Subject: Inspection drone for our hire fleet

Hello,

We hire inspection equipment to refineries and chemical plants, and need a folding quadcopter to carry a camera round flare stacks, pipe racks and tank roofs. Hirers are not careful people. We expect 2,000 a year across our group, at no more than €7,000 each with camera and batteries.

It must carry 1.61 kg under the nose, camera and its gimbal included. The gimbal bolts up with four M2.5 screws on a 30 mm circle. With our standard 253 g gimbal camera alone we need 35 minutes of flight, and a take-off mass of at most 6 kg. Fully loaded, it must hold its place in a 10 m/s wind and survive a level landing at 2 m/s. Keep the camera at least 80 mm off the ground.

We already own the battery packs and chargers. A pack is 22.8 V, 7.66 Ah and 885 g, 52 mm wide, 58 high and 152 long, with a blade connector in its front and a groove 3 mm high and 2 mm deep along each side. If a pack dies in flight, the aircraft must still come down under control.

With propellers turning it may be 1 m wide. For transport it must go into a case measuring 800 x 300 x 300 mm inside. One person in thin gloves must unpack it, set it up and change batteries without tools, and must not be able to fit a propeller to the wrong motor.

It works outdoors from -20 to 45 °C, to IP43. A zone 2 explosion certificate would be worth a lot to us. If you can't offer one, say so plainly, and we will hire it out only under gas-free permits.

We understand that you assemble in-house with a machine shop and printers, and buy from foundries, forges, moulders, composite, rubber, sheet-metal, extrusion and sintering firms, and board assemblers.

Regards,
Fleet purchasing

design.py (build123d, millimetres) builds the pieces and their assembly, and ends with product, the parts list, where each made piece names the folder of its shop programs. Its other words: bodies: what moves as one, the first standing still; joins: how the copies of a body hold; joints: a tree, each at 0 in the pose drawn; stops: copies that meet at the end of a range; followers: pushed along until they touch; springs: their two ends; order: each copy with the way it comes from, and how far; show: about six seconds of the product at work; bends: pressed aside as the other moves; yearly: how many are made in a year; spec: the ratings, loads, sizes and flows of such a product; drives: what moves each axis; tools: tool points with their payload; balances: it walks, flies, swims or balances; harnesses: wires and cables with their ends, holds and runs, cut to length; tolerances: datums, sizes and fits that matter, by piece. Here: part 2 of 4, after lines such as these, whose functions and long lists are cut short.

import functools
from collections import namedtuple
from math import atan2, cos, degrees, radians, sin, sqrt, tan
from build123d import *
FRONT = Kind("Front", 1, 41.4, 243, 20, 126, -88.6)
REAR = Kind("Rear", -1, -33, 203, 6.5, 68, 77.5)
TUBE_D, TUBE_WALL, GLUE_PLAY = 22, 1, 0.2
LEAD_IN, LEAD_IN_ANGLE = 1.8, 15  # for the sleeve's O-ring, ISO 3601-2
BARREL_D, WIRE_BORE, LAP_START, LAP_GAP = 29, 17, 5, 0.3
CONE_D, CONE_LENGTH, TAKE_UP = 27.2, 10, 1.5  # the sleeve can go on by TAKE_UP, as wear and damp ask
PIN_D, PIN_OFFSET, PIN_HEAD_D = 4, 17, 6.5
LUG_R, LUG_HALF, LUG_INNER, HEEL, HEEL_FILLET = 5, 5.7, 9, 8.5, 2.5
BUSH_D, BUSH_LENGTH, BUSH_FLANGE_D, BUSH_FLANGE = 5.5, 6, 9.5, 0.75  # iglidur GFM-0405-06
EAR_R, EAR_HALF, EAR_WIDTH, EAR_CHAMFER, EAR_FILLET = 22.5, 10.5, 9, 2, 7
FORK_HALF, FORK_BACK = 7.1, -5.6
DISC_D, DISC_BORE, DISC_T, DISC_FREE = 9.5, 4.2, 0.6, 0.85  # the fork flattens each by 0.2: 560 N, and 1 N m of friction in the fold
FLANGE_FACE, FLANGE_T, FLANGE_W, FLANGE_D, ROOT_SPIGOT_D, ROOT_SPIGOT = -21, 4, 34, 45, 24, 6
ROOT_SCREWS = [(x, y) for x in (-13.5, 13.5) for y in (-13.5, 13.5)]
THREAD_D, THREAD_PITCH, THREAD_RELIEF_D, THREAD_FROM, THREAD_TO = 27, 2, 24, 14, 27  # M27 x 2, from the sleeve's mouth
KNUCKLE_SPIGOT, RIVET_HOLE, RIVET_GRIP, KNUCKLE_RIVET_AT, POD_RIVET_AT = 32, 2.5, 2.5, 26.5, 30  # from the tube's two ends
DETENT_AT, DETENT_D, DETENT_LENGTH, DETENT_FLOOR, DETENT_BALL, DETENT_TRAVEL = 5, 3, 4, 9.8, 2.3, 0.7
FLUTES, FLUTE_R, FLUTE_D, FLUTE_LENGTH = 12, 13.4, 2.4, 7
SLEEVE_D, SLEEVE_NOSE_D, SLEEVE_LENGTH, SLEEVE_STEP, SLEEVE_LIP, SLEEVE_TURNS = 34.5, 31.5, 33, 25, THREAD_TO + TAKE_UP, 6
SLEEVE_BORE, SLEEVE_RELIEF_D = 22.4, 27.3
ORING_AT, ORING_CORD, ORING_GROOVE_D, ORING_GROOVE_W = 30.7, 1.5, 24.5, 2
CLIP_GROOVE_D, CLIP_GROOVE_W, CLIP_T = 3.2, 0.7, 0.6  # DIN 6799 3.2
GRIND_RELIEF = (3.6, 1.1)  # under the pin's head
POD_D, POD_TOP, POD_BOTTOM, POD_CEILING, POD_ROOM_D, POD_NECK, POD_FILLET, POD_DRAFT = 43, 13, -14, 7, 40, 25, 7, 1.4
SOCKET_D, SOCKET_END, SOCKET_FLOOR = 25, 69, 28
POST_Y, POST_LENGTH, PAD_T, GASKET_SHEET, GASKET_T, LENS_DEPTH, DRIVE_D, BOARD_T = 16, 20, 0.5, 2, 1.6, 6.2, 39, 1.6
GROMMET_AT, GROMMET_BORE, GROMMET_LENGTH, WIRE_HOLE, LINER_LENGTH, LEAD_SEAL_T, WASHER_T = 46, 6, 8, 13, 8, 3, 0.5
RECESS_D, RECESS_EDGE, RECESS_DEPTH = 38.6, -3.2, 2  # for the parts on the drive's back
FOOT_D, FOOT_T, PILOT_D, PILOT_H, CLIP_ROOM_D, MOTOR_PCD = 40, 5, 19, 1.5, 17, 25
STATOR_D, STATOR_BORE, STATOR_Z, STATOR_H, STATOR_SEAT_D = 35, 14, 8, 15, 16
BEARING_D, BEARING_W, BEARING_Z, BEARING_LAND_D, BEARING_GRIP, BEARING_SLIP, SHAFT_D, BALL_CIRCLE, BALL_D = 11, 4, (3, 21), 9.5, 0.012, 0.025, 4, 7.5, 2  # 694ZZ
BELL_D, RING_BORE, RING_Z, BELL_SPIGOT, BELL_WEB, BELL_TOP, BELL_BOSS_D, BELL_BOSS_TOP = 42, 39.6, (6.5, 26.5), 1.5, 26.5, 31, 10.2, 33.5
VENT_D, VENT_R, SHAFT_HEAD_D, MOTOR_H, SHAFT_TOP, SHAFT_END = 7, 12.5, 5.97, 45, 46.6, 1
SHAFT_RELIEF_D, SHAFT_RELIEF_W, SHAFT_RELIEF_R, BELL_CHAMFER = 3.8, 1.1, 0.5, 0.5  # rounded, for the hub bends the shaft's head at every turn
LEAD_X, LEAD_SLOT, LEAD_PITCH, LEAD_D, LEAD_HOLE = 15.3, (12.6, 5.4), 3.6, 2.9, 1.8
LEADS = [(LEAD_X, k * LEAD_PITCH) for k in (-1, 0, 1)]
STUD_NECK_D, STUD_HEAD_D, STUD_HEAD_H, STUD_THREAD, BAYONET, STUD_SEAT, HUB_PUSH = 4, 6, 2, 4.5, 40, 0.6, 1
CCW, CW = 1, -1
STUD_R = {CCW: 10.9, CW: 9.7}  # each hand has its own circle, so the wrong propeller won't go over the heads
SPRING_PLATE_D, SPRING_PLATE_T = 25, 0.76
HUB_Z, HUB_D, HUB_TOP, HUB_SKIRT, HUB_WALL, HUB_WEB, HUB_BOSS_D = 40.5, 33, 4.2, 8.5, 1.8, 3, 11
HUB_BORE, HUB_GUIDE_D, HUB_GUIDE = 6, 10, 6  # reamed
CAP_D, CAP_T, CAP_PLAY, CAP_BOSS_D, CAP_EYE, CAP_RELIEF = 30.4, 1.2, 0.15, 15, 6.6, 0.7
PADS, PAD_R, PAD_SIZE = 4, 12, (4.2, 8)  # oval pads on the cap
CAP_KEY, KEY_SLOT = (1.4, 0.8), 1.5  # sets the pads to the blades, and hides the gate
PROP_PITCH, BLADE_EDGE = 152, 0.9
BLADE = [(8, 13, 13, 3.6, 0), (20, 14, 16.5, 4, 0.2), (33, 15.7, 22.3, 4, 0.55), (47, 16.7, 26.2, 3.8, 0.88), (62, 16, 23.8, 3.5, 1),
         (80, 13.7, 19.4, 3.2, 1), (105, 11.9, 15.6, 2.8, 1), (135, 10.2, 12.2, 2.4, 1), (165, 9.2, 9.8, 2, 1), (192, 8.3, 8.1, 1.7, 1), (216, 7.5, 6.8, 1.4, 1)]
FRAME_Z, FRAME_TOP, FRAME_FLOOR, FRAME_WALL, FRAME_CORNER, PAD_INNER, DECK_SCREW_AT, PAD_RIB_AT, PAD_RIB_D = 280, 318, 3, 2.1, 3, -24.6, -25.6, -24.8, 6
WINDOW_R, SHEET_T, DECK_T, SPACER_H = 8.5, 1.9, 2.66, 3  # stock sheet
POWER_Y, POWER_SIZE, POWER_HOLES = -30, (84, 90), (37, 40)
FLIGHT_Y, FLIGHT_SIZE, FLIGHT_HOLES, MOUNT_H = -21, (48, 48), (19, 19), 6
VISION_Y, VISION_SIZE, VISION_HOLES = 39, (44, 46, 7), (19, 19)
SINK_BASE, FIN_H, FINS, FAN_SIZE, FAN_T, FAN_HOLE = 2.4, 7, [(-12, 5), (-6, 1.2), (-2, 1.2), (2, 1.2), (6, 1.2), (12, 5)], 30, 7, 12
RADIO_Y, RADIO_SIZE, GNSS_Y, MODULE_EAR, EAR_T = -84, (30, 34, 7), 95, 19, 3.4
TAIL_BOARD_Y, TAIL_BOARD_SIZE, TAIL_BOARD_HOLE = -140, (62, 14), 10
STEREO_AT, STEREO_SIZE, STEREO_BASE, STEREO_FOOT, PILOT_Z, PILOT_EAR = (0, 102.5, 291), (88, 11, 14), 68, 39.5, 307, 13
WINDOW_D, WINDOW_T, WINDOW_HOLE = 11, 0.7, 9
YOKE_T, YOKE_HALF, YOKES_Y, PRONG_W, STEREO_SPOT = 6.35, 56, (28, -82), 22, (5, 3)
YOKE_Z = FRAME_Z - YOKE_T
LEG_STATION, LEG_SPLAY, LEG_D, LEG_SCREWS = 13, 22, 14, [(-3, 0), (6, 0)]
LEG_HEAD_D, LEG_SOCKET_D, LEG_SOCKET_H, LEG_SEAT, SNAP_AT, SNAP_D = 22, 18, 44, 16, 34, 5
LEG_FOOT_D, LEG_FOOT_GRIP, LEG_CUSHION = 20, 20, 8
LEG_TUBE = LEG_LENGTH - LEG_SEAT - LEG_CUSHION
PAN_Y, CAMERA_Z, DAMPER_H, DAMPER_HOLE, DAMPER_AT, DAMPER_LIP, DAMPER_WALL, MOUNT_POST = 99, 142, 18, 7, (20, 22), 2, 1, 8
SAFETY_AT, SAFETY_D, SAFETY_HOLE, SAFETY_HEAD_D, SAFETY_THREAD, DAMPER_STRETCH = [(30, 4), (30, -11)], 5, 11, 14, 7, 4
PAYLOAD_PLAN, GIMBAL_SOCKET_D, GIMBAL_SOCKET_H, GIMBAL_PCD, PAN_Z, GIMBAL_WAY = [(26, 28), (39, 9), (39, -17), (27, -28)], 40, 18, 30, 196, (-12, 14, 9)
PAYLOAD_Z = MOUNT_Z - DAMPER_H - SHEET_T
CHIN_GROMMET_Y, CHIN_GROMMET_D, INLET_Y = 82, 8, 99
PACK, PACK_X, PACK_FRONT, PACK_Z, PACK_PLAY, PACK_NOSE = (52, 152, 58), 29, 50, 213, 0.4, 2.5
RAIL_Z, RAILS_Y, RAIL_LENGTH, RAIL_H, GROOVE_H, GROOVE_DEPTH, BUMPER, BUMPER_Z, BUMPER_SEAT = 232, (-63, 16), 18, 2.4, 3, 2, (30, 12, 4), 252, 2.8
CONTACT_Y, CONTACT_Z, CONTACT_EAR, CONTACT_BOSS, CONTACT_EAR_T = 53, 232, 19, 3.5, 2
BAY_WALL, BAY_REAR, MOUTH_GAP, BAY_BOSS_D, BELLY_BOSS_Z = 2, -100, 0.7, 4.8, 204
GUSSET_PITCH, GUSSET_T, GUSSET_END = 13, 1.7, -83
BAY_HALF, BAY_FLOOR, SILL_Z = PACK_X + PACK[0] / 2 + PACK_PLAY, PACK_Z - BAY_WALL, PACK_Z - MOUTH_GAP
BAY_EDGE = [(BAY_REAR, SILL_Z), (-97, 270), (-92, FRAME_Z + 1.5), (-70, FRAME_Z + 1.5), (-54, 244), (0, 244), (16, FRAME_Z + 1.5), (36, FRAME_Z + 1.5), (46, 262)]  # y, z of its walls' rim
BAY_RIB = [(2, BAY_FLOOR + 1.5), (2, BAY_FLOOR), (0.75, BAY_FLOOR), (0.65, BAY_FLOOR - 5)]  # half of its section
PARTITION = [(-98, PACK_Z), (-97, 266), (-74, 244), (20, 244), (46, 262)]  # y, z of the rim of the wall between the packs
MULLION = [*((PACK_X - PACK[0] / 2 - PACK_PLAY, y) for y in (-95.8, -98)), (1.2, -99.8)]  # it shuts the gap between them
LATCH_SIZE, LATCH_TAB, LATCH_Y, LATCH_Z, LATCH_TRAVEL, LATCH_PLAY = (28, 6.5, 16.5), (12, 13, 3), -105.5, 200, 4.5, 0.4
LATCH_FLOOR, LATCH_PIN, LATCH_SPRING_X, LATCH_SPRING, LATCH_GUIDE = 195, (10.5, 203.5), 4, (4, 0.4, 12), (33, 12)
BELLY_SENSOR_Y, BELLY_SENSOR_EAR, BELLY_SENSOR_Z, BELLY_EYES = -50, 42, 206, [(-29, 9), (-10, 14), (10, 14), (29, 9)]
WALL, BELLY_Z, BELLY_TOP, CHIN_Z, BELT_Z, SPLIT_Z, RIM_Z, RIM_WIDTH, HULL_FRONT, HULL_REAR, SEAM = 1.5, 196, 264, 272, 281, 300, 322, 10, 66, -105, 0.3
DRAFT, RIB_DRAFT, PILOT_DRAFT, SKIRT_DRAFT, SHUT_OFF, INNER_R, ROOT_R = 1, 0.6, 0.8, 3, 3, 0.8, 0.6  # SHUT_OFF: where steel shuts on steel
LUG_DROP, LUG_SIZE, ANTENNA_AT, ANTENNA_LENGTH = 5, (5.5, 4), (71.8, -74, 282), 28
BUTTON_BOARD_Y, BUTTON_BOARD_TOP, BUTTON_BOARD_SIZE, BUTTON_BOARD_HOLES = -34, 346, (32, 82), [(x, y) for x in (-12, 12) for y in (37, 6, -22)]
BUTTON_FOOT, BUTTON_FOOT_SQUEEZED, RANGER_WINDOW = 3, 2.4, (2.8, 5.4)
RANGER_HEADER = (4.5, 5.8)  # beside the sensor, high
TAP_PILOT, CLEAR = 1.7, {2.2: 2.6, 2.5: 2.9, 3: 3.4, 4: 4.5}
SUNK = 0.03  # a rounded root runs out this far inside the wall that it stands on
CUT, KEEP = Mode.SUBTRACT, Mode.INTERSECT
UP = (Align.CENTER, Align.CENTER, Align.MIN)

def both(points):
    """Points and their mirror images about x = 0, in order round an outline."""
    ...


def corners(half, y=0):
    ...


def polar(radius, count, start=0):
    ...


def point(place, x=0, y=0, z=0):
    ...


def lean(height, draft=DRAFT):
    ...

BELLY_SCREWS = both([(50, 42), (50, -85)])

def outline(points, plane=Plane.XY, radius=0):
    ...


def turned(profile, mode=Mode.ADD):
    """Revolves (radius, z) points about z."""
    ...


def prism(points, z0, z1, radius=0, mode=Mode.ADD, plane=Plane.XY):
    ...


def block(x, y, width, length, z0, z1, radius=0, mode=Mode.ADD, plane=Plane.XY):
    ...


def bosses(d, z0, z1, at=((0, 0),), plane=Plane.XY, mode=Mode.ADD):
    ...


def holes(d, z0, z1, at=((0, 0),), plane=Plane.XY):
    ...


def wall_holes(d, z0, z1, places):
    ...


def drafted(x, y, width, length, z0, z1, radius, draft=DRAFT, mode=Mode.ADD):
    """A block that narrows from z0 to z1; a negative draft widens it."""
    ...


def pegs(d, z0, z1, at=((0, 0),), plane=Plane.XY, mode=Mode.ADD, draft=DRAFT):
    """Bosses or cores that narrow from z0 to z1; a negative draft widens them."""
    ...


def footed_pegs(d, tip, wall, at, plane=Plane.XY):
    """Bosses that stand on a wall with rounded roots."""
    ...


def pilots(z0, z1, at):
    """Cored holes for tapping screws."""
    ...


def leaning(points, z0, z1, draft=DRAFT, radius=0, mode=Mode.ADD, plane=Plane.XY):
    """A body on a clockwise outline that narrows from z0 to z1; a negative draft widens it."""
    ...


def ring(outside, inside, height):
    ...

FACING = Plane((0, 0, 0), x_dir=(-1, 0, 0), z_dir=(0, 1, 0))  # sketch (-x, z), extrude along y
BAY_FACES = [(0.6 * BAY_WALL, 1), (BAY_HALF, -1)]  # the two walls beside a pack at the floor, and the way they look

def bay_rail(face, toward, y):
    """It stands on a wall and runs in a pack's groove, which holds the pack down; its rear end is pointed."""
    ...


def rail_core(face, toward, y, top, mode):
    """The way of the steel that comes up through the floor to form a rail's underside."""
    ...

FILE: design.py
def pack_room():
    (inner, _), (outer, _) = BAY_FACES
    with BuildPart() as room:
        leaning([(inner, PACK_FRONT), (outer, PACK_FRONT), (outer, BAY_REAR + 6), (outer + 1.4, BAY_REAR - 6), (inner, BAY_REAR - 6)], PACK_Z, SPLIT_Z, -RIB_DRAFT, 1.5)  # with a funnel
        fillet(room.faces().sort_by(Axis.Z)[0].edges(), 1)
    return room.part


def latch_pocket(mode):
    with BuildPart() as pocket:
        drafted(PACK_X, LATCH_Y, LATCH_SIZE[0] + LATCH_PLAY, LATCH_SIZE[1] + LATCH_PLAY, LATCH_FLOOR, PACK_Z + 1, ROOT_R, -RIB_DRAFT)
        fillet(pocket.edges().group_by(Axis.Z)[0], 0.5)
    add(pocket.part, mode=mode)


def latch_gussets():
    """Three ribs between a latch's guide and the bay's floor."""
    face, half, t = LATCH_Y + LATCH_GUIDE[1] / 2 - SUNK, LATCH_GUIDE[0] / 2 - 0.5, GUSSET_T / 2
    comb = [(t, GUSSET_END), (t, face), (GUSSET_PITCH - t, face), (GUSSET_PITCH - t, GUSSET_END), (GUSSET_PITCH + t, GUSSET_END), (GUSSET_PITCH + t, face), (half, face), (half, LATCH_Y)]
    with BuildPart() as part:
        leaning(both(comb), BAY_FLOOR + SUNK, BELLY_Z + 3, RIB_DRAFT, ROOT_R)
        block(0, face, 2 * half + 4, 40, BAY_FLOOR + SUNK, BAY_FLOOR + 1)
        fillet(part.faces().filter_by(Plane.XY).sort_by(Axis.Z)[1].inner_wires()[0].edges(), 0.5)
        prism([(face + 1.5, BELLY_Z + 3), (GUSSET_END + 1, BAY_FLOOR - 0.5), (GUSSET_END + 1, BELLY_Z), (face + 1.5, BELLY_Z)], -half, half, mode=CUT, plane=Plane.YZ)
        split(bisect_by=FACING.offset(BAY_REAR))
    return Pos(PACK_X, 0) * part.part


def bumper_seat(mode):
    drafted(PACK_X, PACK_FRONT, BUMPER[0] + 2, 2 * (BUMPER_SEAT - lean(BUMPER[1] / 2 + 1, RIB_DRAFT)), BUMPER_Z - BUMPER[1] / 2 - 1, CHIN_Z, 0.8, -RIB_DRAFT, mode)


def belly_boss_cores(mode):
    pegs(2.6, BELLY_BOSS_Z, PACK_Z + 1, BELLY_SCREWS[:2], mode=mode, draft=-DRAFT)


CONTACT_EARS = [(-PACK_X + s * CONTACT_EAR, CONTACT_Z) for s in (1, -1)]


def contact_ways(mode):
    block(-PACK_X, CONTACT_Z, 24.6, 10.6, PACK_FRONT, CONTACT_Y, 0.5, mode, FACING)
    bosses(TAP_PILOT, PACK_FRONT + 1.2, CONTACT_Y + CONTACT_BOSS, CONTACT_EARS, FACING, mode)


def bay_moulding():
    outer, front, back, foot = BAY_HALF + BAY_WALL, PACK_FRONT + BAY_WALL + 0.2, LATCH_Y - LATCH_GUIDE[1] / 2, LATCH_FLOOR - BAY_WALL
    eye, brim = [(BELLY_SENSOR_EAR, BELLY_SENSOR_Y)], BAY_EDGE[-1][1]
    with BuildPart() as guide:  # for the latch
        drafted(PACK_X, LATCH_Y, *LATCH_GUIDE, SILL_Z, foot, 1, RIB_DRAFT)
        prism([(back, SILL_Z - 2), (back, SILL_Z), (back + 2, SILL_Z)], 0, outer, mode=CUT, plane=Plane.YZ)
    with BuildPart() as part:
        leaning([(0, front + 1), (outer, front + 1), (outer, BAY_REAR - 1), (0, BAY_REAR - 1)], BAY_FLOOR, SPLIT_Z, -RIB_DRAFT)
        fillet(part.edges().group_by(Axis.Z)[0].sort_by(Axis.X)[-1], WALL)
        prism([(BAY_REAR, BAY_FLOOR), *BAY_EDGE, (front, brim), (front, BAY_FLOOR)], 0, 2 * outer, mode=KEEP, plane=Plane.YZ)
        add(pack_room(), mode=CUT)
        prism([(BAY_REAR, PACK_Z), *PARTITION, (PARTITION[-1][0], SPLIT_Z), (BAY_REAR, SPLIT_Z)], 0, PACK_X, mode=CUT, plane=Plane.YZ)
        prism([(BAY_REAR, PACK_Z), (BAY_REAR + 5, PACK_Z), (BAY_REAR, SILL_Z)], 0, BAY_HALF - 2.5, mode=CUT, plane=Plane.YZ)
        leaning(both(MULLION), SILL_Z, PACK_Z + PACK[2], RIB_DRAFT)
        add(guide.part)
        add(latch_gussets())
        latch_pocket(CUT)
        drafted(PACK_X, LATCH_Y - LATCH_TAB[1] / 2, LATCH_TAB[0] + 1.2, LATCH_TAB[1], LATCH_FLOOR, PACK_Z, 0, -SHUT_OFF, CUT)
        for y in YOKES_Y:  # an eye at each yoke, and a rib across the floor under it
            holes(CLEAR[3], BAY_HALF, outer + 2, [(y, YOKE_Z + YOKE_T / 2)], Plane.YZ)
            prism([(y + 4 + u, z) for u, z in both(BAY_RIB)], 0, BAY_HALF - 3, ROOT_R, plane=Plane.YZ)
        footed_pegs(BAY_BOSS_D, BELLY_Z + WALL, BAY_FLOOR, BELLY_SCREWS[:2])
        footed_pegs(BAY_BOSS_D, BELLY_SENSOR_Z, BAY_FLOOR, eye)
        footed_pegs(BAY_BOSS_D, CONTACT_Y + CONTACT_BOSS, front, CONTACT_EARS, FACING)
        block(-PACK_X, brim - 9.5, BUMPER[0] + 5.5, 19, front, PACK_FRONT + BUMPER_SEAT + WALL, plane=FACING)
        bumper_seat(CUT)
        contact_ways(CUT)
        drafted(PACK_X, -5, 30, 56, BAY_FLOOR, PACK_Z, 12, -DRAFT, CUT)
        for face, toward in BAY_FACES:
            for y in RAILS_Y:
                prism([(y + u, z) for u, z in both([(RAIL_LENGTH / 2 + 0.5, RAIL_Z), (RAIL_LENGTH / 2 + 0.5 + lean(RAIL_Z - PACK_Z, SHUT_OFF), PACK_Z)])], face - 0.6, face + 0.6, plane=Plane.YZ)
                rail_core(face, toward, y, RAIL_Z, CUT)
                bay_rail(face, toward, y)
        pilots(BELLY_Z + WALL, BELLY_BOSS_Z, BELLY_SCREWS[:2])
        belly_boss_cores(CUT)
        holes(TAP_PILOT, BELLY_SENSOR_Z, BAY_FLOOR + 0.5, eye)
        split(bisect_by=Plane.YZ)
        mirror(about=Plane.YZ)
    return part.part


LATCH_PINS = [Pos(side * PACK_X + x, LATCH_Y - LATCH_GUIDE[1] / 2, z) * Rot(-90, 0, 0) for side in (1, -1) for x, z in both([LATCH_PIN])]


def make_battery_bay():
    with BuildPart() as part:
        add(bay_moulding())
        wall_holes(2, -1, LATCH_GUIDE[1] + 1, LATCH_PINS)
    return part.part


def latch_spring_seats(mode):
    pegs(LATCH_SPRING[0] + 0.6, 0, LATCH_FLOOR + LATCH_SPRING[2] - LATCH_Z, both([(LATCH_SPRING_X, 0)]), mode=mode, draft=RIB_DRAFT)


def latch_cores(mode):
    """The slots for the pins, and the pocket that cores the slider out."""
    depth, face = LATCH_SIZE[1], FACING.offset(LATCH_SIZE[1] / 2)
    for x, z, width, height, deep in [*((x, z - LATCH_Z + LATCH_TRAVEL / 2, 3, LATCH_TRAVEL + 2.2, depth) for x, z in both([LATCH_PIN])), (0, 11.4, 24, 2.4, depth - 2)]:
        leaning([(x + u, v) for u, v in corners((width / 2, height / 2), z)], 0, -deep, RIB_DRAFT, 0.4, mode, face)


def make_battery_latch():
    width, depth, height = LATCH_SIZE
    with BuildPart() as part:
        leaning(corners((width / 2, height / 2), height / 2), depth / 2, -depth / 2, RIB_DRAFT, plane=FACING)
        prism([(depth / 2 - 1, height), (-depth / 2, height), (-depth / 2, height - 3.8)], -width, width, mode=CUT, plane=Plane.YZ)
        fillet(part.edges().group_by(Axis.Y)[0].filter_by(Axis.Z), ROOT_R)
        leaning(corners((LATCH_TAB[0] / 2, LATCH_TAB[2] / 2), LATCH_TAB[2] / 2), depth / 2, -LATCH_TAB[1], RIB_DRAFT, plane=FACING)  # thumb tab, under the packs' way
        fillet(part.faces().sort_by(Axis.Y)[0].edges(), 0.8)
        latch_cores(CUT)
        latch_spring_seats(CUT)
    return part.part


# ---------------------------------------------------------------- arms

def root_profile(kind):
    """The turned outside, from the spigot's end to the tongue's tip."""
    spigot, barrel, ear, end = ROOT_SPIGOT_D / 2 - 0.02, BARREL_D / 2, EAR_WIDTH / 2, FLANGE_FACE - ROOT_SPIGOT
    return [(spigot - 0.5, end), (spigot, end + 0.5), (spigot, FLANGE_FACE), (FLANGE_D / 2, FLANGE_FACE), (FLANGE_D / 2, FLANGE_FACE + FLANGE_T), (barrel, FLANGE_FACE + FLANGE_T),
            (barrel, -ear), (EAR_R, -ear), (EAR_R, ear - EAR_CHAMFER), (EAR_R - EAR_CHAMFER, ear), (barrel, ear), (barrel, kind.neck), (CONE_D / 2, kind.neck + CONE_LENGTH)]


def ear_section():
    with BuildSketch() as sketch:
        Circle(BARREL_D / 2)
        Rectangle(EAR_R + 2, 2 * EAR_HALF, align=(Align.MAX, Align.CENTER))
        fillet(sketch.vertices().filter_by_position(Axis.X, -12, -8), EAR_FILLET)
    return sketch.sketch


def root(kind):
    with BuildPart() as ears:
        solid_of(root_profile(kind)[7:10])
        extrude(ear_section(), EAR_WIDTH, both=True, mode=KEEP)
        holes(BARREL_D - 2, -EAR_WIDTH, EAR_WIDTH)
    with BuildPart() as part:
        profile = root_profile(kind)
        del profile[6:11]
        turned([(WIRE_BORE / 2, profile[0][1] + 1.5), (WIRE_BORE / 2 + 1.5, profile[0][1]), *profile, (WIRE_BORE / 2, profile[-1][1])])
        with BuildSketch(Plane.XY.offset(FLANGE_FACE)):
            Circle(FLANGE_D)
            Rectangle(FLANGE_W, FLANGE_W, mode=CUT)
        extrude(amount=FLANGE_T, mode=CUT)
        add(ears.part)
        block(-15, 0, 30, 40, LAP_START - LAP_GAP, 40, mode=CUT)
        block(-15, 0, 30, 2 * FORK_HALF, FORK_BACK, LAP_START, mode=CUT)
        holes(PIN_D, -15, 15, [(-PIN_OFFSET, 0)], Plane.XZ)
        holes(CLEAR[3], FLANGE_FACE, FLANGE_FACE + FLANGE_T, ROOT_SCREWS)
    return part.part


def make_front_root():
    return root(FRONT)


def make_rear_root():
    return root(REAR)


def knuckle_profile(kind):
    """The turned outside, from the lap's start to the spigot's end."""
    spigot, cone, shoulder = (TUBE_D - GLUE_PLAY) / 2 - TUBE_WALL, kind.neck + CONE_LENGTH, kind.neck + THREAD_TO
    return [(BARREL_D / 2, LAP_START), (BARREL_D / 2, kind.neck), (CONE_D / 2, cone), (THREAD_RELIEF_D / 2, cone), (THREAD_RELIEF_D / 2, kind.neck + THREAD_FROM),
            (THREAD_D / 2, kind.neck + THREAD_FROM), (THREAD_D / 2, shoulder - 1.3), (THREAD_D / 2 - 1.3, shoulder), (spigot, shoulder),
            (spigot, shoulder + KNUCKLE_SPIGOT - 0.5), (spigot - 0.5, shoulder + KNUCKLE_SPIGOT)]


def lug_section(kind):
    """The lug seen along its pin. Its heel lands on the root's barrel when the arm is folded."""
    rise, opened = PIN_OFFSET - BARREL_D / 2, Pos(-PIN_OFFSET, 0) * Rot(0, 0, -kind.fold)
    with BuildSketch() as sketch:
        with Locations(opened):
            Circle(LUG_R)
            add(outline([(rise, 0), (rise, -HEEL), (rise - 3, -HEEL), (-0.84 * LUG_R, -0.54 * LUG_R)]))
        fillet(sketch.vertices().sort_by_distance(point(opened, rise, -LUG_R))[0], HEEL_FILLET)
        add(outline([(-PIN_OFFSET, LUG_R), (-PIN_OFFSET + 0.6 * LUG_R, -0.8 * LUG_R), (-LUG_INNER, -0.25), (-LUG_INNER, LUG_R)]))
        split(bisect_by=FACING.offset(LAP_START), keep=Keep.BOTTOM)
    return sketch.sketch


def across(z, radius):
    """Two opposite places on a tube's skin, looking outward."""
    return [Pos(side * radius, 0, z) * Rot(0, 90 * side, 0) for side in (1, -1)]


def detent_place(kind, radius):
    return across(kind.neck + DETENT_AT, radius)[1]


def knuckle(kind):
    with BuildPart() as part:
        profile = knuckle_profile(kind)
        turned([(WIRE_BORE / 2, LAP_START), *profile, (WIRE_BORE / 2, profile[-1][1])])
        block(15, 0, 30, 40, 0, kind.neck + CONE_LENGTH + LAP_GAP, mode=CUT)
        extrude(Plane.XZ * lug_section(kind), LUG_HALF, both=True)
        holes(BUSH_D, -LUG_HALF, LUG_HALF, [(-PIN_OFFSET, 0)], Plane.XZ)
        holes(DETENT_D, 0, 6, plane=Plane(detent_place(kind, DETENT_FLOOR)))
        holes(RIVET_HOLE, -TUBE_D, TUBE_D, [(0, kind.neck + THREAD_TO + KNUCKLE_RIVET_AT)], Plane.YZ)
    return part.part


def make_front_knuckle():
    return knuckle(FRONT)


def make_rear_knuckle():
    return knuckle(REAR)


PIN_GROOVE = -2 * EAR_HALF - 0.1
PIN_PROFILE = [(PIN_D / 2 - 0.4, PIN_GROOVE - 2), (PIN_D / 2 - 0.015, PIN_GROOVE - 1.6), (PIN_D / 2 - 0.015, 0), (PIN_HEAD_D / 2, 0), (PIN_HEAD_D / 2, 1.2)]


def solid_of(profile):
    turned([(0, profile[0][1]), *profile, (0, profile[-1][1])])


def groove(d, z0, z1, radius=0):
    revolve(outline([(d / 2, z0), (d, z0), (d, z1), (d / 2, z1)], Plane.XZ, radius), Axis.Z, mode=CUT)


def make_hinge_pin():
    with BuildPart() as part:
        solid_of(PIN_PROFILE)
        groove(CLIP_GROOVE_D, PIN_GROOVE - CLIP_GROOVE_W, PIN_GROOVE)
        groove(GRIND_RELIEF[0], -GRIND_RELIEF[1], 0)
    return part.part


SAFETY_SHANK = DAMPER_H + SHEET_T + DAMPER_STRETCH
SAFETY_PROFILE = [(1.15, -SAFETY_THREAD), (1.5, 0.35 - SAFETY_THREAD), (1.5, 0), (SAFETY_D / 2, 0), (SAFETY_D / 2, SAFETY_SHANK),
                  (SAFETY_HEAD_D / 2, SAFETY_SHANK), (SAFETY_HEAD_D / 2, SAFETY_SHANK + 2)]
STUD_RELIEF, STUD_SLOT = (2.3, 1.1), (1.2, 0.9)


def shoulder_screw(profile):
    top = profile[-1][1]
    with BuildPart() as part:
        solid_of(profile)
        groove(STUD_RELIEF[0], -STUD_RELIEF[1], 0)
        block(0, 0, 3 * profile[-1][0], STUD_SLOT[0], top - STUD_SLOT[1], top, mode=CUT)
    return part.part


def make_safety_pin():
    """Its shoulder clamps the nose plate. It passes the payload plate with 3 mm to spare, and its head catches that if the dampers fail."""
    return shoulder_screw(SAFETY_PROFILE)


SLEEVE_OUTSIDE = [(SLEEVE_D / 2 - 0.6, 0), (SLEEVE_D / 2, 0.6), (SLEEVE_D / 2 - 0.25, 17), (SLEEVE_D / 2 - 0.6, SLEEVE_STEP - 1), (SLEEVE_NOSE_D / 2, SLEEVE_STEP),
                  (SLEEVE_NOSE_D / 2 - 0.1, SLEEVE_LENGTH - 2), (SLEEVE_NOSE_D / 2 - 2, SLEEVE_LENGTH)]
SLEEVE_INSIDE = [(BARREL_D / 2, 0), (CONE_D / 2, CONE_LENGTH), (THREAD_D / 2, CONE_LENGTH + TAKE_UP), (THREAD_D / 2, SLEEVE_LIP), (SLEEVE_BORE / 2, SLEEVE_LIP), (SLEEVE_BORE / 2, SLEEVE_LENGTH)]


def sleeve_body(inside):
    with BuildPart() as part:
        turned([*SLEEVE_OUTSIDE, *inside[::-1]])
        pegs(FLUTE_D + 0.1, 0, FLUTE_LENGTH, polar(FLUTE_R, FLUTES), mode=CUT, draft=RIB_DRAFT)  # the detent's ball clicks into these
    return part.part


def make_lock_sleeve():
    with BuildPart() as part:
        add(sleeve_body(SLEEVE_INSIDE))
        holes(SLEEVE_RELIEF_D, SLEEVE_STEP, SLEEVE_LIP)
        holes(ORING_GROOVE_D, ORING_AT - ORING_GROOVE_W / 2, ORING_AT + ORING_GROOVE_W / 2)
    return part.part


def tube_length(kind):
    return kind.length - SOCKET_FLOOR - kind.neck - THREAD_TO


def tube_profile(kind):
    r, nose, length = TUBE_D / 2, TUBE_D / 2 - lean(LEAD_IN, LEAD_IN_ANGLE), tube_length(kind)
    return [(nose, 0), (r, LEAD_IN), (r, length - LEAD_IN), (nose, length)]


def tube_rivets(kind):
    return KNUCKLE_RIVET_AT, tube_length(kind) - POD_RIVET_AT


def arm_tube(kind):
    """Both cross holes are drilled in one jig: their rivets set the motor square to the fold."""
    with BuildPart() as part:
        turned([(TUBE_D / 2 - TUBE_WALL, 0), *tube_profile(kind), (TUBE_D / 2 - TUBE_WALL, tube_length(kind))])
        holes(RIVET_HOLE, -TUBE_D, TUBE_D, [(0, z) for z in tube_rivets(kind)], Plane.YZ)
    return part.part


def make_front_tube():
    return arm_tube(FRONT)


def make_rear_tube():
    return arm_tube(REAR)


def pod_plan(z):
    """The pod's outline at a height. It is widest at the die's parting, on the tube's axis."""
    more = lean(-POD_BOTTOM - abs(z), POD_DRAFT)
    with BuildSketch(Plane.XY.offset(z)) as sketch:
        Circle(POD_D / 2 + more)
        Rectangle(POD_NECK + more, SOCKET_D + 1 + 2 * more, align=(Align.MAX, Align.CENTER))
        fillet(sketch.vertices().filter_by_position(Axis.X, -20, -15), POD_FILLET - more)
    return sketch.sketch


def pod_body(stock=0):
    with BuildPart() as part:
        loft([pod_plan(z) for z in (POD_BOTTOM - stock, 0, POD_TOP + stock)], True)
        bosses(SOCKET_D, -SOCKET_END, -POD_NECK, plane=Plane.YZ)
    return part.part


def lead_slot(over=0):
    with BuildSketch() as sketch:
        with Locations((LEAD_X, 0)):
            SlotOverall(LEAD_SLOT[0] + over, LEAD_SLOT[1] + over, rotation=90)
    return sketch.sketch


def drive_recess(less=0):
    with BuildSketch() as sketch:
        Circle(RECESS_D / 2 - less)
        split(bisect_by=Plane.YZ.offset(RECESS_EDGE - less / 2), keep=Keep.BOTTOM)
        fillet(sketch.vertices().group_by(Axis.X)[-1], 3.5)
    return sketch.sketch


def make_motor_pod():
    with BuildPart() as part:
        add(pod_body())
        holes(POD_ROOM_D, POD_BOTTOM, POD_CEILING)
        holes(TUBE_D + GLUE_PLAY, -SOCKET_END, -SOCKET_FLOOR, plane=Plane.YZ)
        holes(RIVET_HOLE, -SOCKET_D, SOCKET_D, [(-SOCKET_FLOOR - POD_RIVET_AT, 0)], Plane.XZ)
        extrude(Pos(0, 0, POD_CEILING) * drive_recess(), RECESS_DEPTH, dir=(0, 0, 1), mode=CUT)
        holes(WIRE_HOLE, -SOCKET_FLOOR, -17, plane=Plane.YZ)
        holes(PILOT_D, POD_TOP - PILOT_H - 0.5, POD_TOP)
        holes(CLEAR[3], POD_CEILING, POD_TOP, polar(MOTOR_PCD / 2, 4, 45))  # motor foot: four M3 on a 25 mm circle
        holes(6, POD_CEILING, POD_CEILING + 3.2, polar(MOTOR_PCD / 2, 4, 45))
        holes(2.5, POD_CEILING, POD_TOP, polar(POST_Y, 2, 90))
        extrude(lead_slot(), POD_TOP, mode=CUT)
    return part.part


LENS_POST = POD_CEILING - PAD_T - BOARD_T - POST_LENGTH - POD_BOTTOM + GASKET_T


def lens_hollow():
    with BuildPart() as part:
        pegs(POD_D - 6, 4, WALL - LENS_DEPTH)
        for side in (1, -1):  # screw bosses, joined to the wall
            drafted(0, side * (POST_Y + 3), 9, 15, WALL - LENS_DEPTH, LENS_POST, 4.3, mode=CUT)
    return part.part


def make_pod_lens():
    """Clear cover of the drive and its navigation lamp; z = 0 bears on the gasket."""
    r = POD_D / 2
    with BuildPart() as part:
        solid_of([(r - 1, -LENS_DEPTH), (r - 0.1, 2 - LENS_DEPTH), (r, 0), (r - 1.7, 0), (r - 1.75, GASKET_T + 1.4)])
        add(lens_hollow(), mode=CUT)
        holes(CLEAR[2.5], -LENS_DEPTH, LENS_POST, polar(POST_Y, 2, 90))
        pegs(6.4, -LENS_DEPTH, LENS_POST - 2, polar(POST_Y, 2, 90), mode=CUT)
    return part.part


def make_pod_gasket():
    return ring(POD_D, POD_ROOM_D - 0.2, GASKET_SHEET)  # squeezed to GASKET_T


def make_lead_seal():
    """Shuts the slot under the open motor; its walls are squeezed by a fifth."""
    with BuildPart() as part:
        extrude(lead_slot(0.4), LEAD_SEAL_T)
        holes(LEAD_D - 0.3, 0, LEAD_SEAL_T, LEADS)
    return part.part

def make_thermal_pad():
    with BuildPart() as part:
        bosses(DRIVE_D, 0, PAD_T)
        split(bisect_by=Plane.YZ.offset(RECESS_EDGE))
        holes(CLEAR[2.5], 0, PAD_T, polar(POST_Y, 2, 90))
        block(LEAD_X + 3, 0, LEAD_SLOT[1] + 6, LEAD_SLOT[0], 0, PAD_T, 1, CUT)
    return part.part


# ---------------------------------------------------------------- motors and propellers

BASE_TOP = BEARING_Z[1] + BEARING_W
BEARING_SEATS = ((BEARING_D - BEARING_GRIP) / 2, (BEARING_D + BEARING_SLIP) / 2)
BASE_PROFILE = [(PILOT_D / 2 - 0.4, -PILOT_H), (PILOT_D / 2 - 0.04, 0.4 - PILOT_H), (PILOT_D / 2 - 0.04, 0), (FOOT_D / 2, 0), (FOOT_D / 2, FOOT_T), (STATOR_SEAT_D / 2, FOOT_T),
                (STATOR_SEAT_D / 2, STATOR_Z), (STATOR_BORE / 2 - 0.02, STATOR_Z), (STATOR_BORE / 2 - 0.02, BASE_TOP - 0.4), (STATOR_BORE / 2 - 0.4, BASE_TOP)]
BELL_PROFILE = [(RING_BORE / 2 - 0.3, RING_Z[1] - BELL_SPIGOT), (RING_BORE / 2 - 0.02, RING_Z[1] - BELL_SPIGOT + 0.3), (RING_BORE / 2 - 0.02, RING_Z[1]), (BELL_D / 2, RING_Z[1]),
                (BELL_D / 2, BELL_TOP - 1.5), (17, BELL_TOP), (BELL_BOSS_D / 2, BELL_TOP), (BELL_BOSS_D / 2, BELL_BOSS_TOP)]
BELL_RECESS, BELL_BORE = (5.6, 36.6), SHAFT_D - 0.02
BELL_MOUTH = [(BELL_BORE / 2 + BELL_CHAMFER, BELL_BOSS_TOP), (BELL_BORE / 2, BELL_BOSS_TOP - BELL_CHAMFER)]
SHAFT_PROFILE = [(SHAFT_D / 2 - 0.3, SHAFT_END), (SHAFT_D / 2, SHAFT_END + 0.3), (SHAFT_D / 2, BELL_BOSS_TOP), (SHAFT_HEAD_D / 2, BELL_BOSS_TOP),
                 (SHAFT_HEAD_D / 2, SHAFT_TOP - 0.6), (SHAFT_HEAD_D / 2 - 0.6, SHAFT_TOP)]
SHAFT_GROOVE = BEARING_Z[0]
STUD_NECK = HUB_Z + HUB_WEB / 2 - BELL_TOP - STUD_SEAT
STUD_PROFILE = [(1.15, -STUD_THREAD), (1.5, 0.35 - STUD_THREAD), (1.5, 0), (STUD_NECK_D / 2, 0), (STUD_NECK_D / 2, STUD_NECK),
                (STUD_HEAD_D / 2, STUD_NECK), (STUD_HEAD_D / 2, STUD_NECK + STUD_HEAD_H)]


def make_motor_base():
    with BuildPart() as part:
        solid_of(BASE_PROFILE)
        (seat, slip), land = BEARING_SEATS, BEARING_LAND_D / 2
        turned([(0, -PILOT_H), (CLIP_ROOM_D / 2, -PILOT_H), (CLIP_ROOM_D / 2, BEARING_Z[0]), (seat + 0.3, BEARING_Z[0]), (seat, BEARING_Z[0] + 0.3), (seat, BEARING_Z[0] + BEARING_W),
                (land, BEARING_Z[0] + BEARING_W), (land, BEARING_Z[1]), (slip, BEARING_Z[1]), (slip, BASE_TOP - 0.3), (slip + 0.3, BASE_TOP), (0, BASE_TOP)], CUT)
        holes(3, 0, FOOT_T, polar(MOTOR_PCD / 2, 4, 45))
        holes(VENT_D, 0, FOOT_T, polar(14, 4)[1:])
        extrude(lead_slot(), FOOT_T, mode=CUT)
    return part.part


def motor_bell(spin):
    with BuildPart() as part:
        solid_of(BELL_PROFILE)
        turned([(BELL_RECESS[0] / 2, 20), (BELL_RECESS[1] / 2, 20), (BELL_RECESS[1] / 2, BELL_WEB), (BELL_RECESS[0] / 2, BELL_WEB)], CUT)
        turned([(0, BELL_BOSS_TOP), *BELL_MOUTH, (BELL_BORE / 2, 20), (0, 20)], CUT)
        holes(VENT_D, 20, BELL_TOP, polar(VENT_R, 4))
        holes(3, 20, BELL_TOP, polar(STUD_R[spin], 4, 45))
    return part.part


def make_motor_bell_ccw():
    return motor_bell(CCW)


def make_motor_bell_cw():
    return motor_bell(CW)


def make_motor_shaft():
    with BuildPart() as part:
        solid_of(SHAFT_PROFILE)
        groove(CLIP_GROOVE_D, SHAFT_GROOVE - CLIP_GROOVE_W, SHAFT_GROOVE)
        bosses(SHAFT_HEAD_D, BELL_BOSS_TOP - SHAFT_RELIEF_R, BELL_BOSS_TOP)
        groove(SHAFT_RELIEF_D, BELL_BOSS_TOP - SHAFT_RELIEF_W, BELL_BOSS_TOP, SHAFT_RELIEF_R)
    return part.part


def make_bayonet_stud():
    return shoulder_screw(STUD_PROFILE)


def make_spring_plate():
    """It lifts the hub against the studs' heads. With the propeller off it rises to those heads itself, and keeps the spring."""
    with BuildPart() as part:
        with BuildSketch():
            Circle(SPRING_PLATE_D / 2)
            Circle(HUB_GUIDE_D / 2 + 0.3, mode=CUT)
            with PolarLocations(STUD_R[CW] + 3, 4, 45):
                SlotCenterToCenter(6, STUD_NECK_D + 0.5, mode=CUT)
        extrude(amount=SPRING_PLATE_T)
    return part.part


def blade_line(station, along, skin=0):
    """A point of a blade section, 0 at the leading edge and 1 at the trailing: on the camber line, or on the upper (1) or lower (-1) skin."""
    radius, lead, trail, thickness, share = station
    y = lead - along * (lead + trail)
    z = share * (y * PROP_PITCH / radians(360) / radius + 0.16 * (lead + trail) * along * (1 - along))
    if skin:
        z += skin * (BLADE_EDGE + (thickness - BLADE_EDGE) * 3.3 * along ** 0.75 * (1 - along)) / 2
    return Vector(radius, y, z)


def blade_section(station):
    steps = [k / 8 for k in range(9)]
    upper, lower = ([blade_line(station, t, skin) for t in steps] for skin in (1, -1))
    return Wire([Edge.make_spline(upper, parameters=steps), Edge.make_line(upper[-1], lower[-1]), Edge.make_spline(lower[::-1], parameters=steps), Edge.make_line(lower[0], upper[0])])


@functools.cache
def anticlockwise_propeller(stud_r):
    r, web, boss, guide, draft, tip = HUB_D / 2, HUB_WEB / 2, HUB_BOSS_D / 2, HUB_GUIDE_D / 2, 0.15, BLADE[-1][0]
    with BuildPart() as blade:
        add(Solid.make_loft([blade_section(s) for s in BLADE]))
        for edge in (BLADE[-1][1], -BLADE[-1][2]):  # clipped tip corners
            prism([(tip - 5, edge * 1.25), (tip + 1, edge * 1.25), (tip + 1, edge * 0.55)], -9, 9, mode=CUT)
    with BuildPart() as part:
        solid_of([(r - draft, -HUB_SKIRT), (r, 0), (r - draft, HUB_TOP + CAP_T)])
        with PolarLocations(0, 2):
            add(blade.part)
        turned([(boss, web), (r - HUB_WALL - draft, web), (r - HUB_WALL, HUB_TOP), (boss - draft, HUB_TOP)], CUT)
        turned([(0, -HUB_GUIDE), (guide - draft, -HUB_GUIDE), (guide, -web), (r - HUB_WALL - draft, -web), (r - HUB_WALL, -HUB_SKIRT), (0, -HUB_SKIRT)], CUT)
        holes(HUB_BORE, -HUB_GUIDE, HUB_TOP)
        pegs(CAP_D + 2 * CAP_PLAY, HUB_TOP, HUB_TOP + CAP_T, mode=CUT, draft=-DRAFT)  # rebate for the cap
        block(0, 0, HUB_BOSS_D + 1, CAP_KEY[0] + 2 * CAP_PLAY, HUB_TOP - KEY_SLOT, HUB_TOP, mode=CUT)
        with BuildSketch():  # keyhole slots: running torque holds the studs at their narrow ends
            for start in range(45, 360, 90):
                SlotArc(Edge.make_circle(stud_r, start_angle=start - BAYONET, end_angle=start), STUD_NECK_D + 0.2)
            with Locations(*polar(stud_r, 4, 45 - BAYONET)):
                Circle(STUD_HEAD_D / 2 + 0.25)
        extrude(amount=web, both=True, mode=CUT)
        holes(STUD_HEAD_D + 0.4, web - STUD_SEAT, web, polar(stud_r, 4, 45))  # seats, which the heads leave only while the hub is pressed down on its spring
    return part.part


def make_hub_cap():
    """It shuts the bayonet in, and a thumb presses on its pads to free the propeller. z = 0 lies on the hub's rebate."""
    r, boss, top = CAP_D / 2, CAP_BOSS_D / 2, CAP_T + CAP_RELIEF
    with BuildPart() as pad:
        for z, less in ((CAP_T, 0), (top, 0.4)):
            with BuildSketch(Plane.XY.offset(z)):
                Ellipse(PAD_SIZE[0] / 2 - less, PAD_SIZE[1] / 2 - less)
        loft(ruled=True)
    with BuildPart() as part:
        solid_of([(r, 0), (r - 0.05, CAP_T), (boss + 0.5, CAP_T), (boss, top)])
        with PolarLocations(PAD_R, PADS, 45):
            add(pad.part)
        drafted(0, 0, HUB_BOSS_D - 0.5, CAP_KEY[0], 0, -CAP_KEY[1], 0)
        turned([(0, -1), (CAP_EYE / 2, -1), (CAP_EYE / 2, CAP_T), (CAP_EYE / 2 + CAP_RELIEF, top), (0, top)], CUT)
    return part.part


def make_propeller_ccw():
    return anticlockwise_propeller(STUD_R[CCW])


def make_propeller_cw():
    with BuildPart() as part:
        mirror(anticlockwise_propeller(STUD_R[CW]), Plane.XZ)
    return part.part


# ---------------------------------------------------------------- landing gear

LEG_SOCKET_PROFILE = [(LEG_SOCKET_D / 2 - 0.5, -LEG_SOCKET_H), (LEG_SOCKET_D / 2, 0.5 - LEG_SOCKET_H), (LEG_SOCKET_D / 2, -LEG_SEAT - 3), (LEG_HEAD_D / 2, 5 - LEG_SEAT), (LEG_HEAD_D / 2, 5)]
LEG_BORE = [(LEG_D / 2 + 0.5, -LEG_SOCKET_H), (LEG_D / 2 + 0.05, 1 - LEG_SOCKET_H), (LEG_D / 2 + 0.05, -LEG_SEAT)]
SNAP_HOLE, SNAP_ARM, SNAP_T, SNAP_PRESS = SNAP_D + 0.1, 28, 0.4, 9
SNAP_WALL = sqrt((LEG_D / 2 - TUBE_WALL) ** 2 - (SNAP_D / 2) ** 2)


def make_leg_socket():
    mitre = Plane(Rot(0, LEG_SPLAY, 0))
    with BuildPart() as part:
        solid_of(LEG_SOCKET_PROFILE)
        split(bisect_by=mitre, keep=Keep.BOTTOM)
        turned([(0, -LEG_SOCKET_H), *LEG_BORE, (0, -LEG_SEAT)], CUT)
        holes(4, -12, 0, LEG_SCREWS, mitre)
        holes(SNAP_HOLE, 0, LEG_SOCKET_D, [(0, -SNAP_AT)], FACING)
    return part.part


def make_leg_tube():
    with BuildPart() as part:
        bosses(LEG_D, -LEG_TUBE, 0)
        holes(LEG_D - 2 * TUBE_WALL, -LEG_TUBE, 0)
        holes(SNAP_HOLE, -LEG_D, LEG_D, [(0, LEG_SEAT - SNAP_AT)], FACING)
    return part.part


def make_leg_foot():
    """Hollow rubber buffer; z = 0 bears on the tube's end, and +z points to the floor."""
    r = LEG_FOOT_D / 2
    with BuildPart() as part:
        solid_of([(r - 1.5, -LEG_FOOT_GRIP), (r, 2 - LEG_FOOT_GRIP), (r, LEG_CUSHION)])
        holes(LEG_D - 0.4, -LEG_FOOT_GRIP, 0)
        with Locations((0, 0, LEG_CUSHION)):
            Sphere(r, 0, 90, align=UP)
            Sphere(r / 2, 0, 90, align=UP, mode=CUT)
        holes(r, 0, LEG_CUSHION)
    return part.part


# ---------------------------------------------------------------- bare boards

def board(size, screws):
    with BuildPart() as part:
        block(0, 0, *size, 0, BOARD_T, 3)
        holes(2.7, 0, BOARD_T, screws)
    return part.part


def make_power_board():
    return board(POWER_SIZE, corners(POWER_HOLES))


def make_flight_board():
    return board(FLIGHT_SIZE, corners(FLIGHT_HOLES))


def make_button_board():
    return board(BUTTON_BOARD_SIZE, BUTTON_BOARD_HOLES)


def make_tail_light_board():
    return board(TAIL_BOARD_SIZE, both([(TAIL_BOARD_HOLE, 0)]))


def make_drive_board():
    with BuildPart() as part:
        bosses(DRIVE_D, 0, BOARD_T)
        holes(2.7, 0, BOARD_T, polar(POST_Y, 2, 90))
        holes(LEAD_HOLE, 0, BOARD_T, LEADS)
    return part.part


# ---------------------------------------------------------------- bought parts

def cap_screw(d, length):
    head, key = {2.5: (4.5, 2), 3: (5.5, 2.5)}[d]
    with BuildPart() as part:
        solid_of([(0.38 * d, -length), (d / 2, 0.12 * d - length), (d / 2, 0), (head / 2, 0), (head / 2, 0.9 * d), (head / 2 - 0.1 * d, d)])
        prism(polar(key / sqrt(3), 6), 0.45 * d, d, mode=CUT)
    return part.part


def make_tapping_screw():
    with BuildPart() as part:
        solid_of([(0.2, -6.5), (1.1, -4.7), (1.1, 0), (2.1, 0), (2.1, 1.1), (1.4, 1.8)])
        for size in ((2.2, 0.5), (0.5, 2.2)):
            block(0, 0, *size, 0.9, 2, mode=CUT)
    return part.part


def make_snap_spring():
    """The back leg of a V of spring strip; its pip snaps into the tube's far hole. z = 0 is the button's axis."""
    inner = SNAP_WALL - SNAP_T
    with BuildPart() as part:
        prism([(inner, -SNAP_ARM), (inner, -SNAP_ARM - 1), (-SNAP_WALL, -4), (-SNAP_WALL, 4), (-inner, 4), (-inner, -4)], -SNAP_D / 2, SNAP_D / 2, plane=Plane.YZ)
        bosses(SNAP_D - 0.2, 0.5 - LEG_D / 2, -SNAP_WALL, plane=FACING)
    return part.part


def make_snap_button():
    """The V's other leg, with the button."""
    with BuildPart() as part:
        block(0, SNAP_WALL - SNAP_T / 2, SNAP_D, SNAP_T, -SNAP_ARM - 1, 4)
        bosses(SNAP_D - 0.2, SNAP_WALL, LEG_SOCKET_D / 2 + 1.8, plane=FACING)
        fillet(part.edges().group_by(Axis.Y)[-1], 1.8)
    return part.part


def make_blind_rivet():
    """As set."""
    r = RIVET_HOLE / 2
    with BuildPart() as part:
        solid_of([(r, -RIVET_GRIP - 1.6), (1.8, -RIVET_GRIP - 0.9), (1.8, -RIVET_GRIP - 0.2), (r, -RIVET_GRIP - 0.1), (r, 0), (2.5, 0), (2.5, 0.2), (1, 0.8)])
        holes(1.4, -RIVET_GRIP, 0.8)
    return part.part


def make_disc_spring():
    with BuildPart() as part:
        turned([(DISC_D / 2, 0), (DISC_D / 2, DISC_T), (DISC_BORE / 2, DISC_FREE), (DISC_BORE / 2, DISC_FREE - DISC_T)])
    return part.part


def make_detent_body():
    r, centre = DETENT_BALL / 2, FLUTE_R - DETENT_FLOOR
    with BuildPart() as part:
        bosses(DETENT_D + 0.04, 0, DETENT_LENGTH)
        holes(DETENT_BALL + 0.1, centre - DETENT_TRAVEL - r, centre)
        with Locations((0, 0, centre)):
            Sphere(r + 0.005, mode=CUT)
    return part.part


def make_detent_ball():
    with BuildPart() as part:
        Sphere(DETENT_BALL / 2)
    return part.part


def button_screw(d, length):
    with BuildPart() as part:
        solid_of([(0.38 * d, -length), (d / 2, 0.12 * d - length), (d / 2, 0), (0.95 * d, 0), (0.95 * d, 0.08 * d), (0.87 * d, 0.22 * d), (0.43 * d, 0.55 * d)])
        prism(polar({3: 2, 4: 2.5}[d] / sqrt(3), 6), 0.2 * d, d, mode=CUT)
    return part.part


def make_clip():
    with BuildPart() as part:
        add(ring(7, CLIP_GROOVE_D, CLIP_T))
        block(3, 0, 6, 2.7, 0, CLIP_T, mode=CUT)
    return part.part


def make_spring_pin():
    with BuildPart() as part:
        add(ring(2.1, 1.3, 12))  # 2.35 across before it is driven in
        block(1, 0, 1, 0.2, 0, 12, mode=CUT)
    return part.part


def make_hinge_bush():
    with BuildPart() as part:
        end = BUSH_FLANGE - BUSH_LENGTH
        solid_of([(BUSH_D / 2 - 0.2, end), (BUSH_D / 2 + 0.02, end + 0.3), (BUSH_D / 2 + 0.02, 0), (BUSH_FLANGE_D / 2, 0), (BUSH_FLANGE_D / 2, BUSH_FLANGE)])
        holes(PIN_D + 0.03, end, 1)
    return part.part


def make_oring():
    with BuildPart() as part:
        Torus((TUBE_D + ORING_CORD) / 2, ORING_CORD / 2)
    return part.part


def make_bearing_outer():
    with BuildPart() as part:
        add(ring(BEARING_D, 8.6, BEARING_W))
        with Locations((0, 0, BEARING_W / 2)):
            Torus(BALL_CIRCLE / 2, BALL_D / 2 + 0.03, mode=CUT)
    return part.part


def make_bearing_inner():
    with BuildPart() as part:
        add(ring(6.4, SHAFT_D, BEARING_W))
        with Locations((0, 0, BEARING_W / 2)):
            Torus(BALL_CIRCLE / 2, BALL_D / 2)  # the row of balls
    return part.part


def make_stator():
    top = STATOR_Z + STATOR_H
    with BuildPart() as part:
        bosses(STATOR_D, STATOR_Z, top)
        holes(STATOR_D - 2, STATOR_Z, top)
        bosses(STATOR_BORE + 5, STATOR_Z, top)
        holes(STATOR_BORE, STATOR_Z, top)
        with Locations((0, 0, STATOR_Z + STATOR_H / 2)):
            with PolarLocations(12.9, 12):  # wound teeth
                Box(7.6, 4.4, STATOR_H + 4)
            with PolarLocations(STATOR_D / 2, 12, 15):
                Box(4, 1.8, STATOR_H, mode=CUT)
        bosses(LEAD_D, -LEAD_SEAL_T, STATOR_Z + 1, LEADS)  # its flexible leads, as far as the seal
    return part.part


def make_magnet_ring():
    with BuildPart() as part:
        bosses(RING_BORE + 1, STATOR_Z, STATOR_Z + STATOR_H)
        holes(STATOR_D + 0.7, *RING_Z)
        with PolarLocations(RING_BORE / 2, 14):
            Box(6, 1.4, 60, mode=CUT)
        add(Pos(0, 0, RING_Z[0]) * ring(BELL_D, RING_BORE, RING_Z[1] - RING_Z[0]))
    return part.part


def standoff(d, length):
    with BuildPart() as part:
        prism(polar((2 * d - 0.5) / sqrt(3), 6), 0, length)
        bosses(d, -6, 0)
        holes(d, length - 6, length)
    return part.part


def make_chin_grommet():
    r = CHIN_GROMMET_D / 2
    with BuildPart() as part:
        solid_of([(r + 1.5, -1.5), (r + 1.5, 0), (r + 0.1, 0), (r + 0.1, WALL), (r + 0.8, WALL), (r - 0.2, WALL + 1.5)])
        holes(3.2, -2, 4)
    return part.part


def make_camera_window():
    with BuildPart() as part:
        bosses(WINDOW_D, -WINDOW_T, 0)
    return part.part


def make_pack_bumper():
    with BuildPart() as part:
        block(0, 0, *BUMPER[:2], -BUMPER[2], 0)
    return part.part


def make_soft_mount():
    with BuildPart() as part:
        bosses(6, 0, MOUNT_H)
        bosses(2.5, -3, 0)
        holes(2.5, MOUNT_H - 4, MOUNT_H)
    return part.part


def make_damper():
    """A hollow ball of about 2.5 N/mm: the gimbal swings at 29 Hz on four, the full payload at 13."""
    end = DAMPER_H / 2
    ball = [(7, 1.5), (6.4, 4.5), (5, end - 2)]
    outside = [*ball, (5.5, end - 1.2), (5.5, end), (DAMPER_HOLE / 2, end), (DAMPER_HOLE / 2, end + SHEET_T), (5.2, end + SHEET_T), (5.2, end + SHEET_T + 0.8), (3.5, end + SHEET_T + DAMPER_LIP)]
    inside = [*((r - DAMPER_WALL, z) for r, z in ball), (1.8, end - 1), (1.8, outside[-1][1])]
    with BuildPart() as part:
        turned([*((r, -z) for r, z in outside[::-1]), *outside, *inside[::-1], *((r, -z) for r, z in inside)])
    return part.part


def make_battery():
    """Origin: the middle of the lower front edge."""
    width, length, height = PACK
    with BuildPart() as part:
        block(0, height / 2, width, height, -length, 0, 3, plane=FACING)
        chamfer(part.edges().group_by(Axis.Y)[-1], PACK_NOSE)
        block(0, CONTACT_Z - PACK_Z, 20.6, 6.6, -7, 0, mode=CUT, plane=FACING)
        chamfer(part.faces().sort_by(Axis.Y)[-1].inner_wires()[0].edges(), 1)
        for side in (1, -1):  # grooves for the bay's rails
            block(side * width / 2, RAIL_Z - PACK_Z, 2 * GROOVE_DEPTH, GROOVE_H, -length, 0, mode=CUT, plane=FACING)
        block(0, -length - 6, 34, 30, 33, 41, 8)  # finger loop
        block(0, -length - 8.5, 26, 17, 33, 41, 5, CUT)
        holes(8, -length, 0.6 - length, [(-12, 22)], FACING)
        holes(2.5, -length, 0.6 - length, [(x, 22) for x in range(-2, 17, 6)], FACING)
    return part.part


def make_battery_connector():
    with BuildPart() as part:
        block(0, 0, 2 * CONTACT_EAR + 7, 10, CONTACT_BOSS, CONTACT_BOSS + CONTACT_EAR_T, 3, plane=FACING)
        block(0, 0, 28, 14, 0, 9, 1, plane=FACING)
        block(0, 0, 24, 10, -2.6, 0, plane=FACING)
        for x in (-9, -5, 5, 9):
            prism([(0, -3), (0, 3), (-8, 3), (-9, 2), (-9, -2), (-8, -3)], x - 0.5, x + 0.5, plane=Plane.YZ)
        holes(CLEAR[2.2], 0, 9, both([(CONTACT_EAR, 0)]), FACING)
    return part.part


def make_vision_processor():
    with BuildPart() as part:
        block(0, 0, *VISION_SIZE[:2], 0, VISION_SIZE[2], 2)
        holes(CLEAR[2.5], 0, VISION_SIZE[2], corners(VISION_HOLES))
    return part.part


def make_fan():
    with BuildPart() as part:
        block(0, 0, FAN_SIZE, FAN_SIZE, 0, FAN_T, 2.5)
        holes(FAN_SIZE - 2, 0, FAN_T)
        bosses(14, 0, FAN_T - 0.5)
        for size in ((FAN_SIZE - 1, 1.5), (1.5, FAN_SIZE - 1)):
            block(0, 0, *size, 0, 1)
        with Locations((0, 0, 4)), PolarLocations(9.5, 7):
            Box(7, 6, 0.6, rotation=(35, 0, 0))
        holes(CLEAR[2.5], 0, FAN_T, corners((FAN_HOLE, FAN_HOLE)))
    return part.part


def module_ears(reach):
    block(0, 0, 2 * reach + 6, 7, 0, EAR_T, 3)
    holes(CLEAR[2.5], 0, EAR_T, both([(reach, 0)]))


def make_radio():
    with BuildPart() as part:
        block(0, 0, *RADIO_SIZE[:2], 0, RADIO_SIZE[2], 1.5)
        module_ears(MODULE_EAR)
    return part.part


def make_satellite_receiver():
    with BuildPart() as part:
        block(0, 0, 30, 26, 0, 6, 1.5)
        block(0, 0, 25, 25, 6, 10, 3)
        module_ears(MODULE_EAR)
    return part.part


def make_stereo_camera():
    width, depth, height = STEREO_SIZE
    foot = FRAME_Z - STEREO_AT[2]
    with BuildPart() as part:
        block(0, 0, width, depth, foot, height / 2, 1.5)
        block(0, 0, width - 18, depth, foot, -height / 2, mode=CUT)
        bosses(10, 0, depth / 2 + 1, both([(STEREO_BASE / 2, 0)]), FACING)
        holes(2.5, foot, foot + 6, both([(STEREO_FOOT, 0)]))
        holes(2.5, height / 2 - 6, height / 2, both([(PILOT_EAR, 0)]))
    return part.part


def make_pilot_camera():
    eye = PILOT_Z - STEREO_AT[2] - STEREO_SIZE[2] / 2
    with BuildPart() as part:
        block(0, -3, 19, 13, 0, 17, 1.5)
        bosses(9, 0, 6.5, [(0, eye)], FACING)
        module_ears(PILOT_EAR)
    return part.part


def make_belly_sensor():
    with BuildPart() as part:
        block(0, 0, 74, 24, -6, 3, 3)
        block(0, 0, 2 * BELLY_SENSOR_EAR + 6, 8, -2, 0, 3)
        for x, d in BELLY_EYES:
            bosses(d, -9, -6, [(x, 0)])
        holes(CLEAR[2.2], -2, 0, both([(BELLY_SENSOR_EAR, 0)]))
    return part.part


def make_ranger():
    """z = 0 stands on the button board. The sensor's face is 0.5 under the glass, and a rubber bar parts its two eyes."""
    x, height = RANGER_HEADER
    with BuildPart() as part:
        block(x, 0, 2.2, 5.1, 0, height)
        block(2, 0, 8.5, 10, height, height + 1, 1)
        block(0, 0, 2.5, 4.9, height + 1, height + 2.56)
        block(0, 0, 2.4, 0.6, height + 2.56, height + 3.1)
    return part.part


def make_ranger_window():
    with BuildPart() as part:
        block(0, 0, *RANGER_WINDOW, -1, 0, 1)
    return part.part


def make_antenna():
    with BuildPart() as part:
        block(-0.8, 0, 1.6, 12, -ANTENNA_LENGTH / 2, ANTENNA_LENGTH / 2)
    return part.part


# The gimbal's parts have their origin where its three axes meet.
def make_gimbal_socket():
    top, r = PAYLOAD_Z - CAMERA_Z, GIMBAL_SOCKET_D / 2
    low, pan = top - GIMBAL_SOCKET_H, PAN_Z - CAMERA_Z
    with BuildPart() as part:
        solid_of([(17, pan), (17, low - 8), (14, low - 6), (14, low), (r - 1, low), (r, low + 1), (r, top - 9), (r - 1, top - 8), (r, top - 7), (r, top)])
        holes(2.5, top - 6, top, polar(GIMBAL_PCD / 2, 4, 45))
        holes(10.1, pan, pan + 10)
    return part.part


def make_gimbal_pan_arm():
    pan = PAN_Z - CAMERA_Z
    with BuildPart() as part:
        solid_of([(15, pan - 13), (17, pan - 11), (17, pan), (5, pan), (5, pan + 10)])
        prism([(6, 42), (-15, 42), (-21, 38), (-46, 21), (-48, 10), (-41, 10), (-40, 17), (-16, 34), (6, 38)], -7, 7, 2, plane=Plane.YZ)
        bosses(30, -52, -38, plane=FACING)
        holes(8.1, -46, -38, plane=FACING)
    return part.part


def make_gimbal_roll_arm():
    with BuildPart() as part:
        bosses(28, -38, -31, plane=FACING)
        bosses(8, -46, -38, plane=FACING)
        prism([(-6, -34), (18, -34), (37, -18), (37, -6), (31, -6), (31, -15), (16, -28), (-6, -28)], -6, 6, 2)
        bosses(28, 23, 40, plane=Plane.YZ)
        holes(8.1, 23, 31, plane=Plane.YZ)
    return part.part
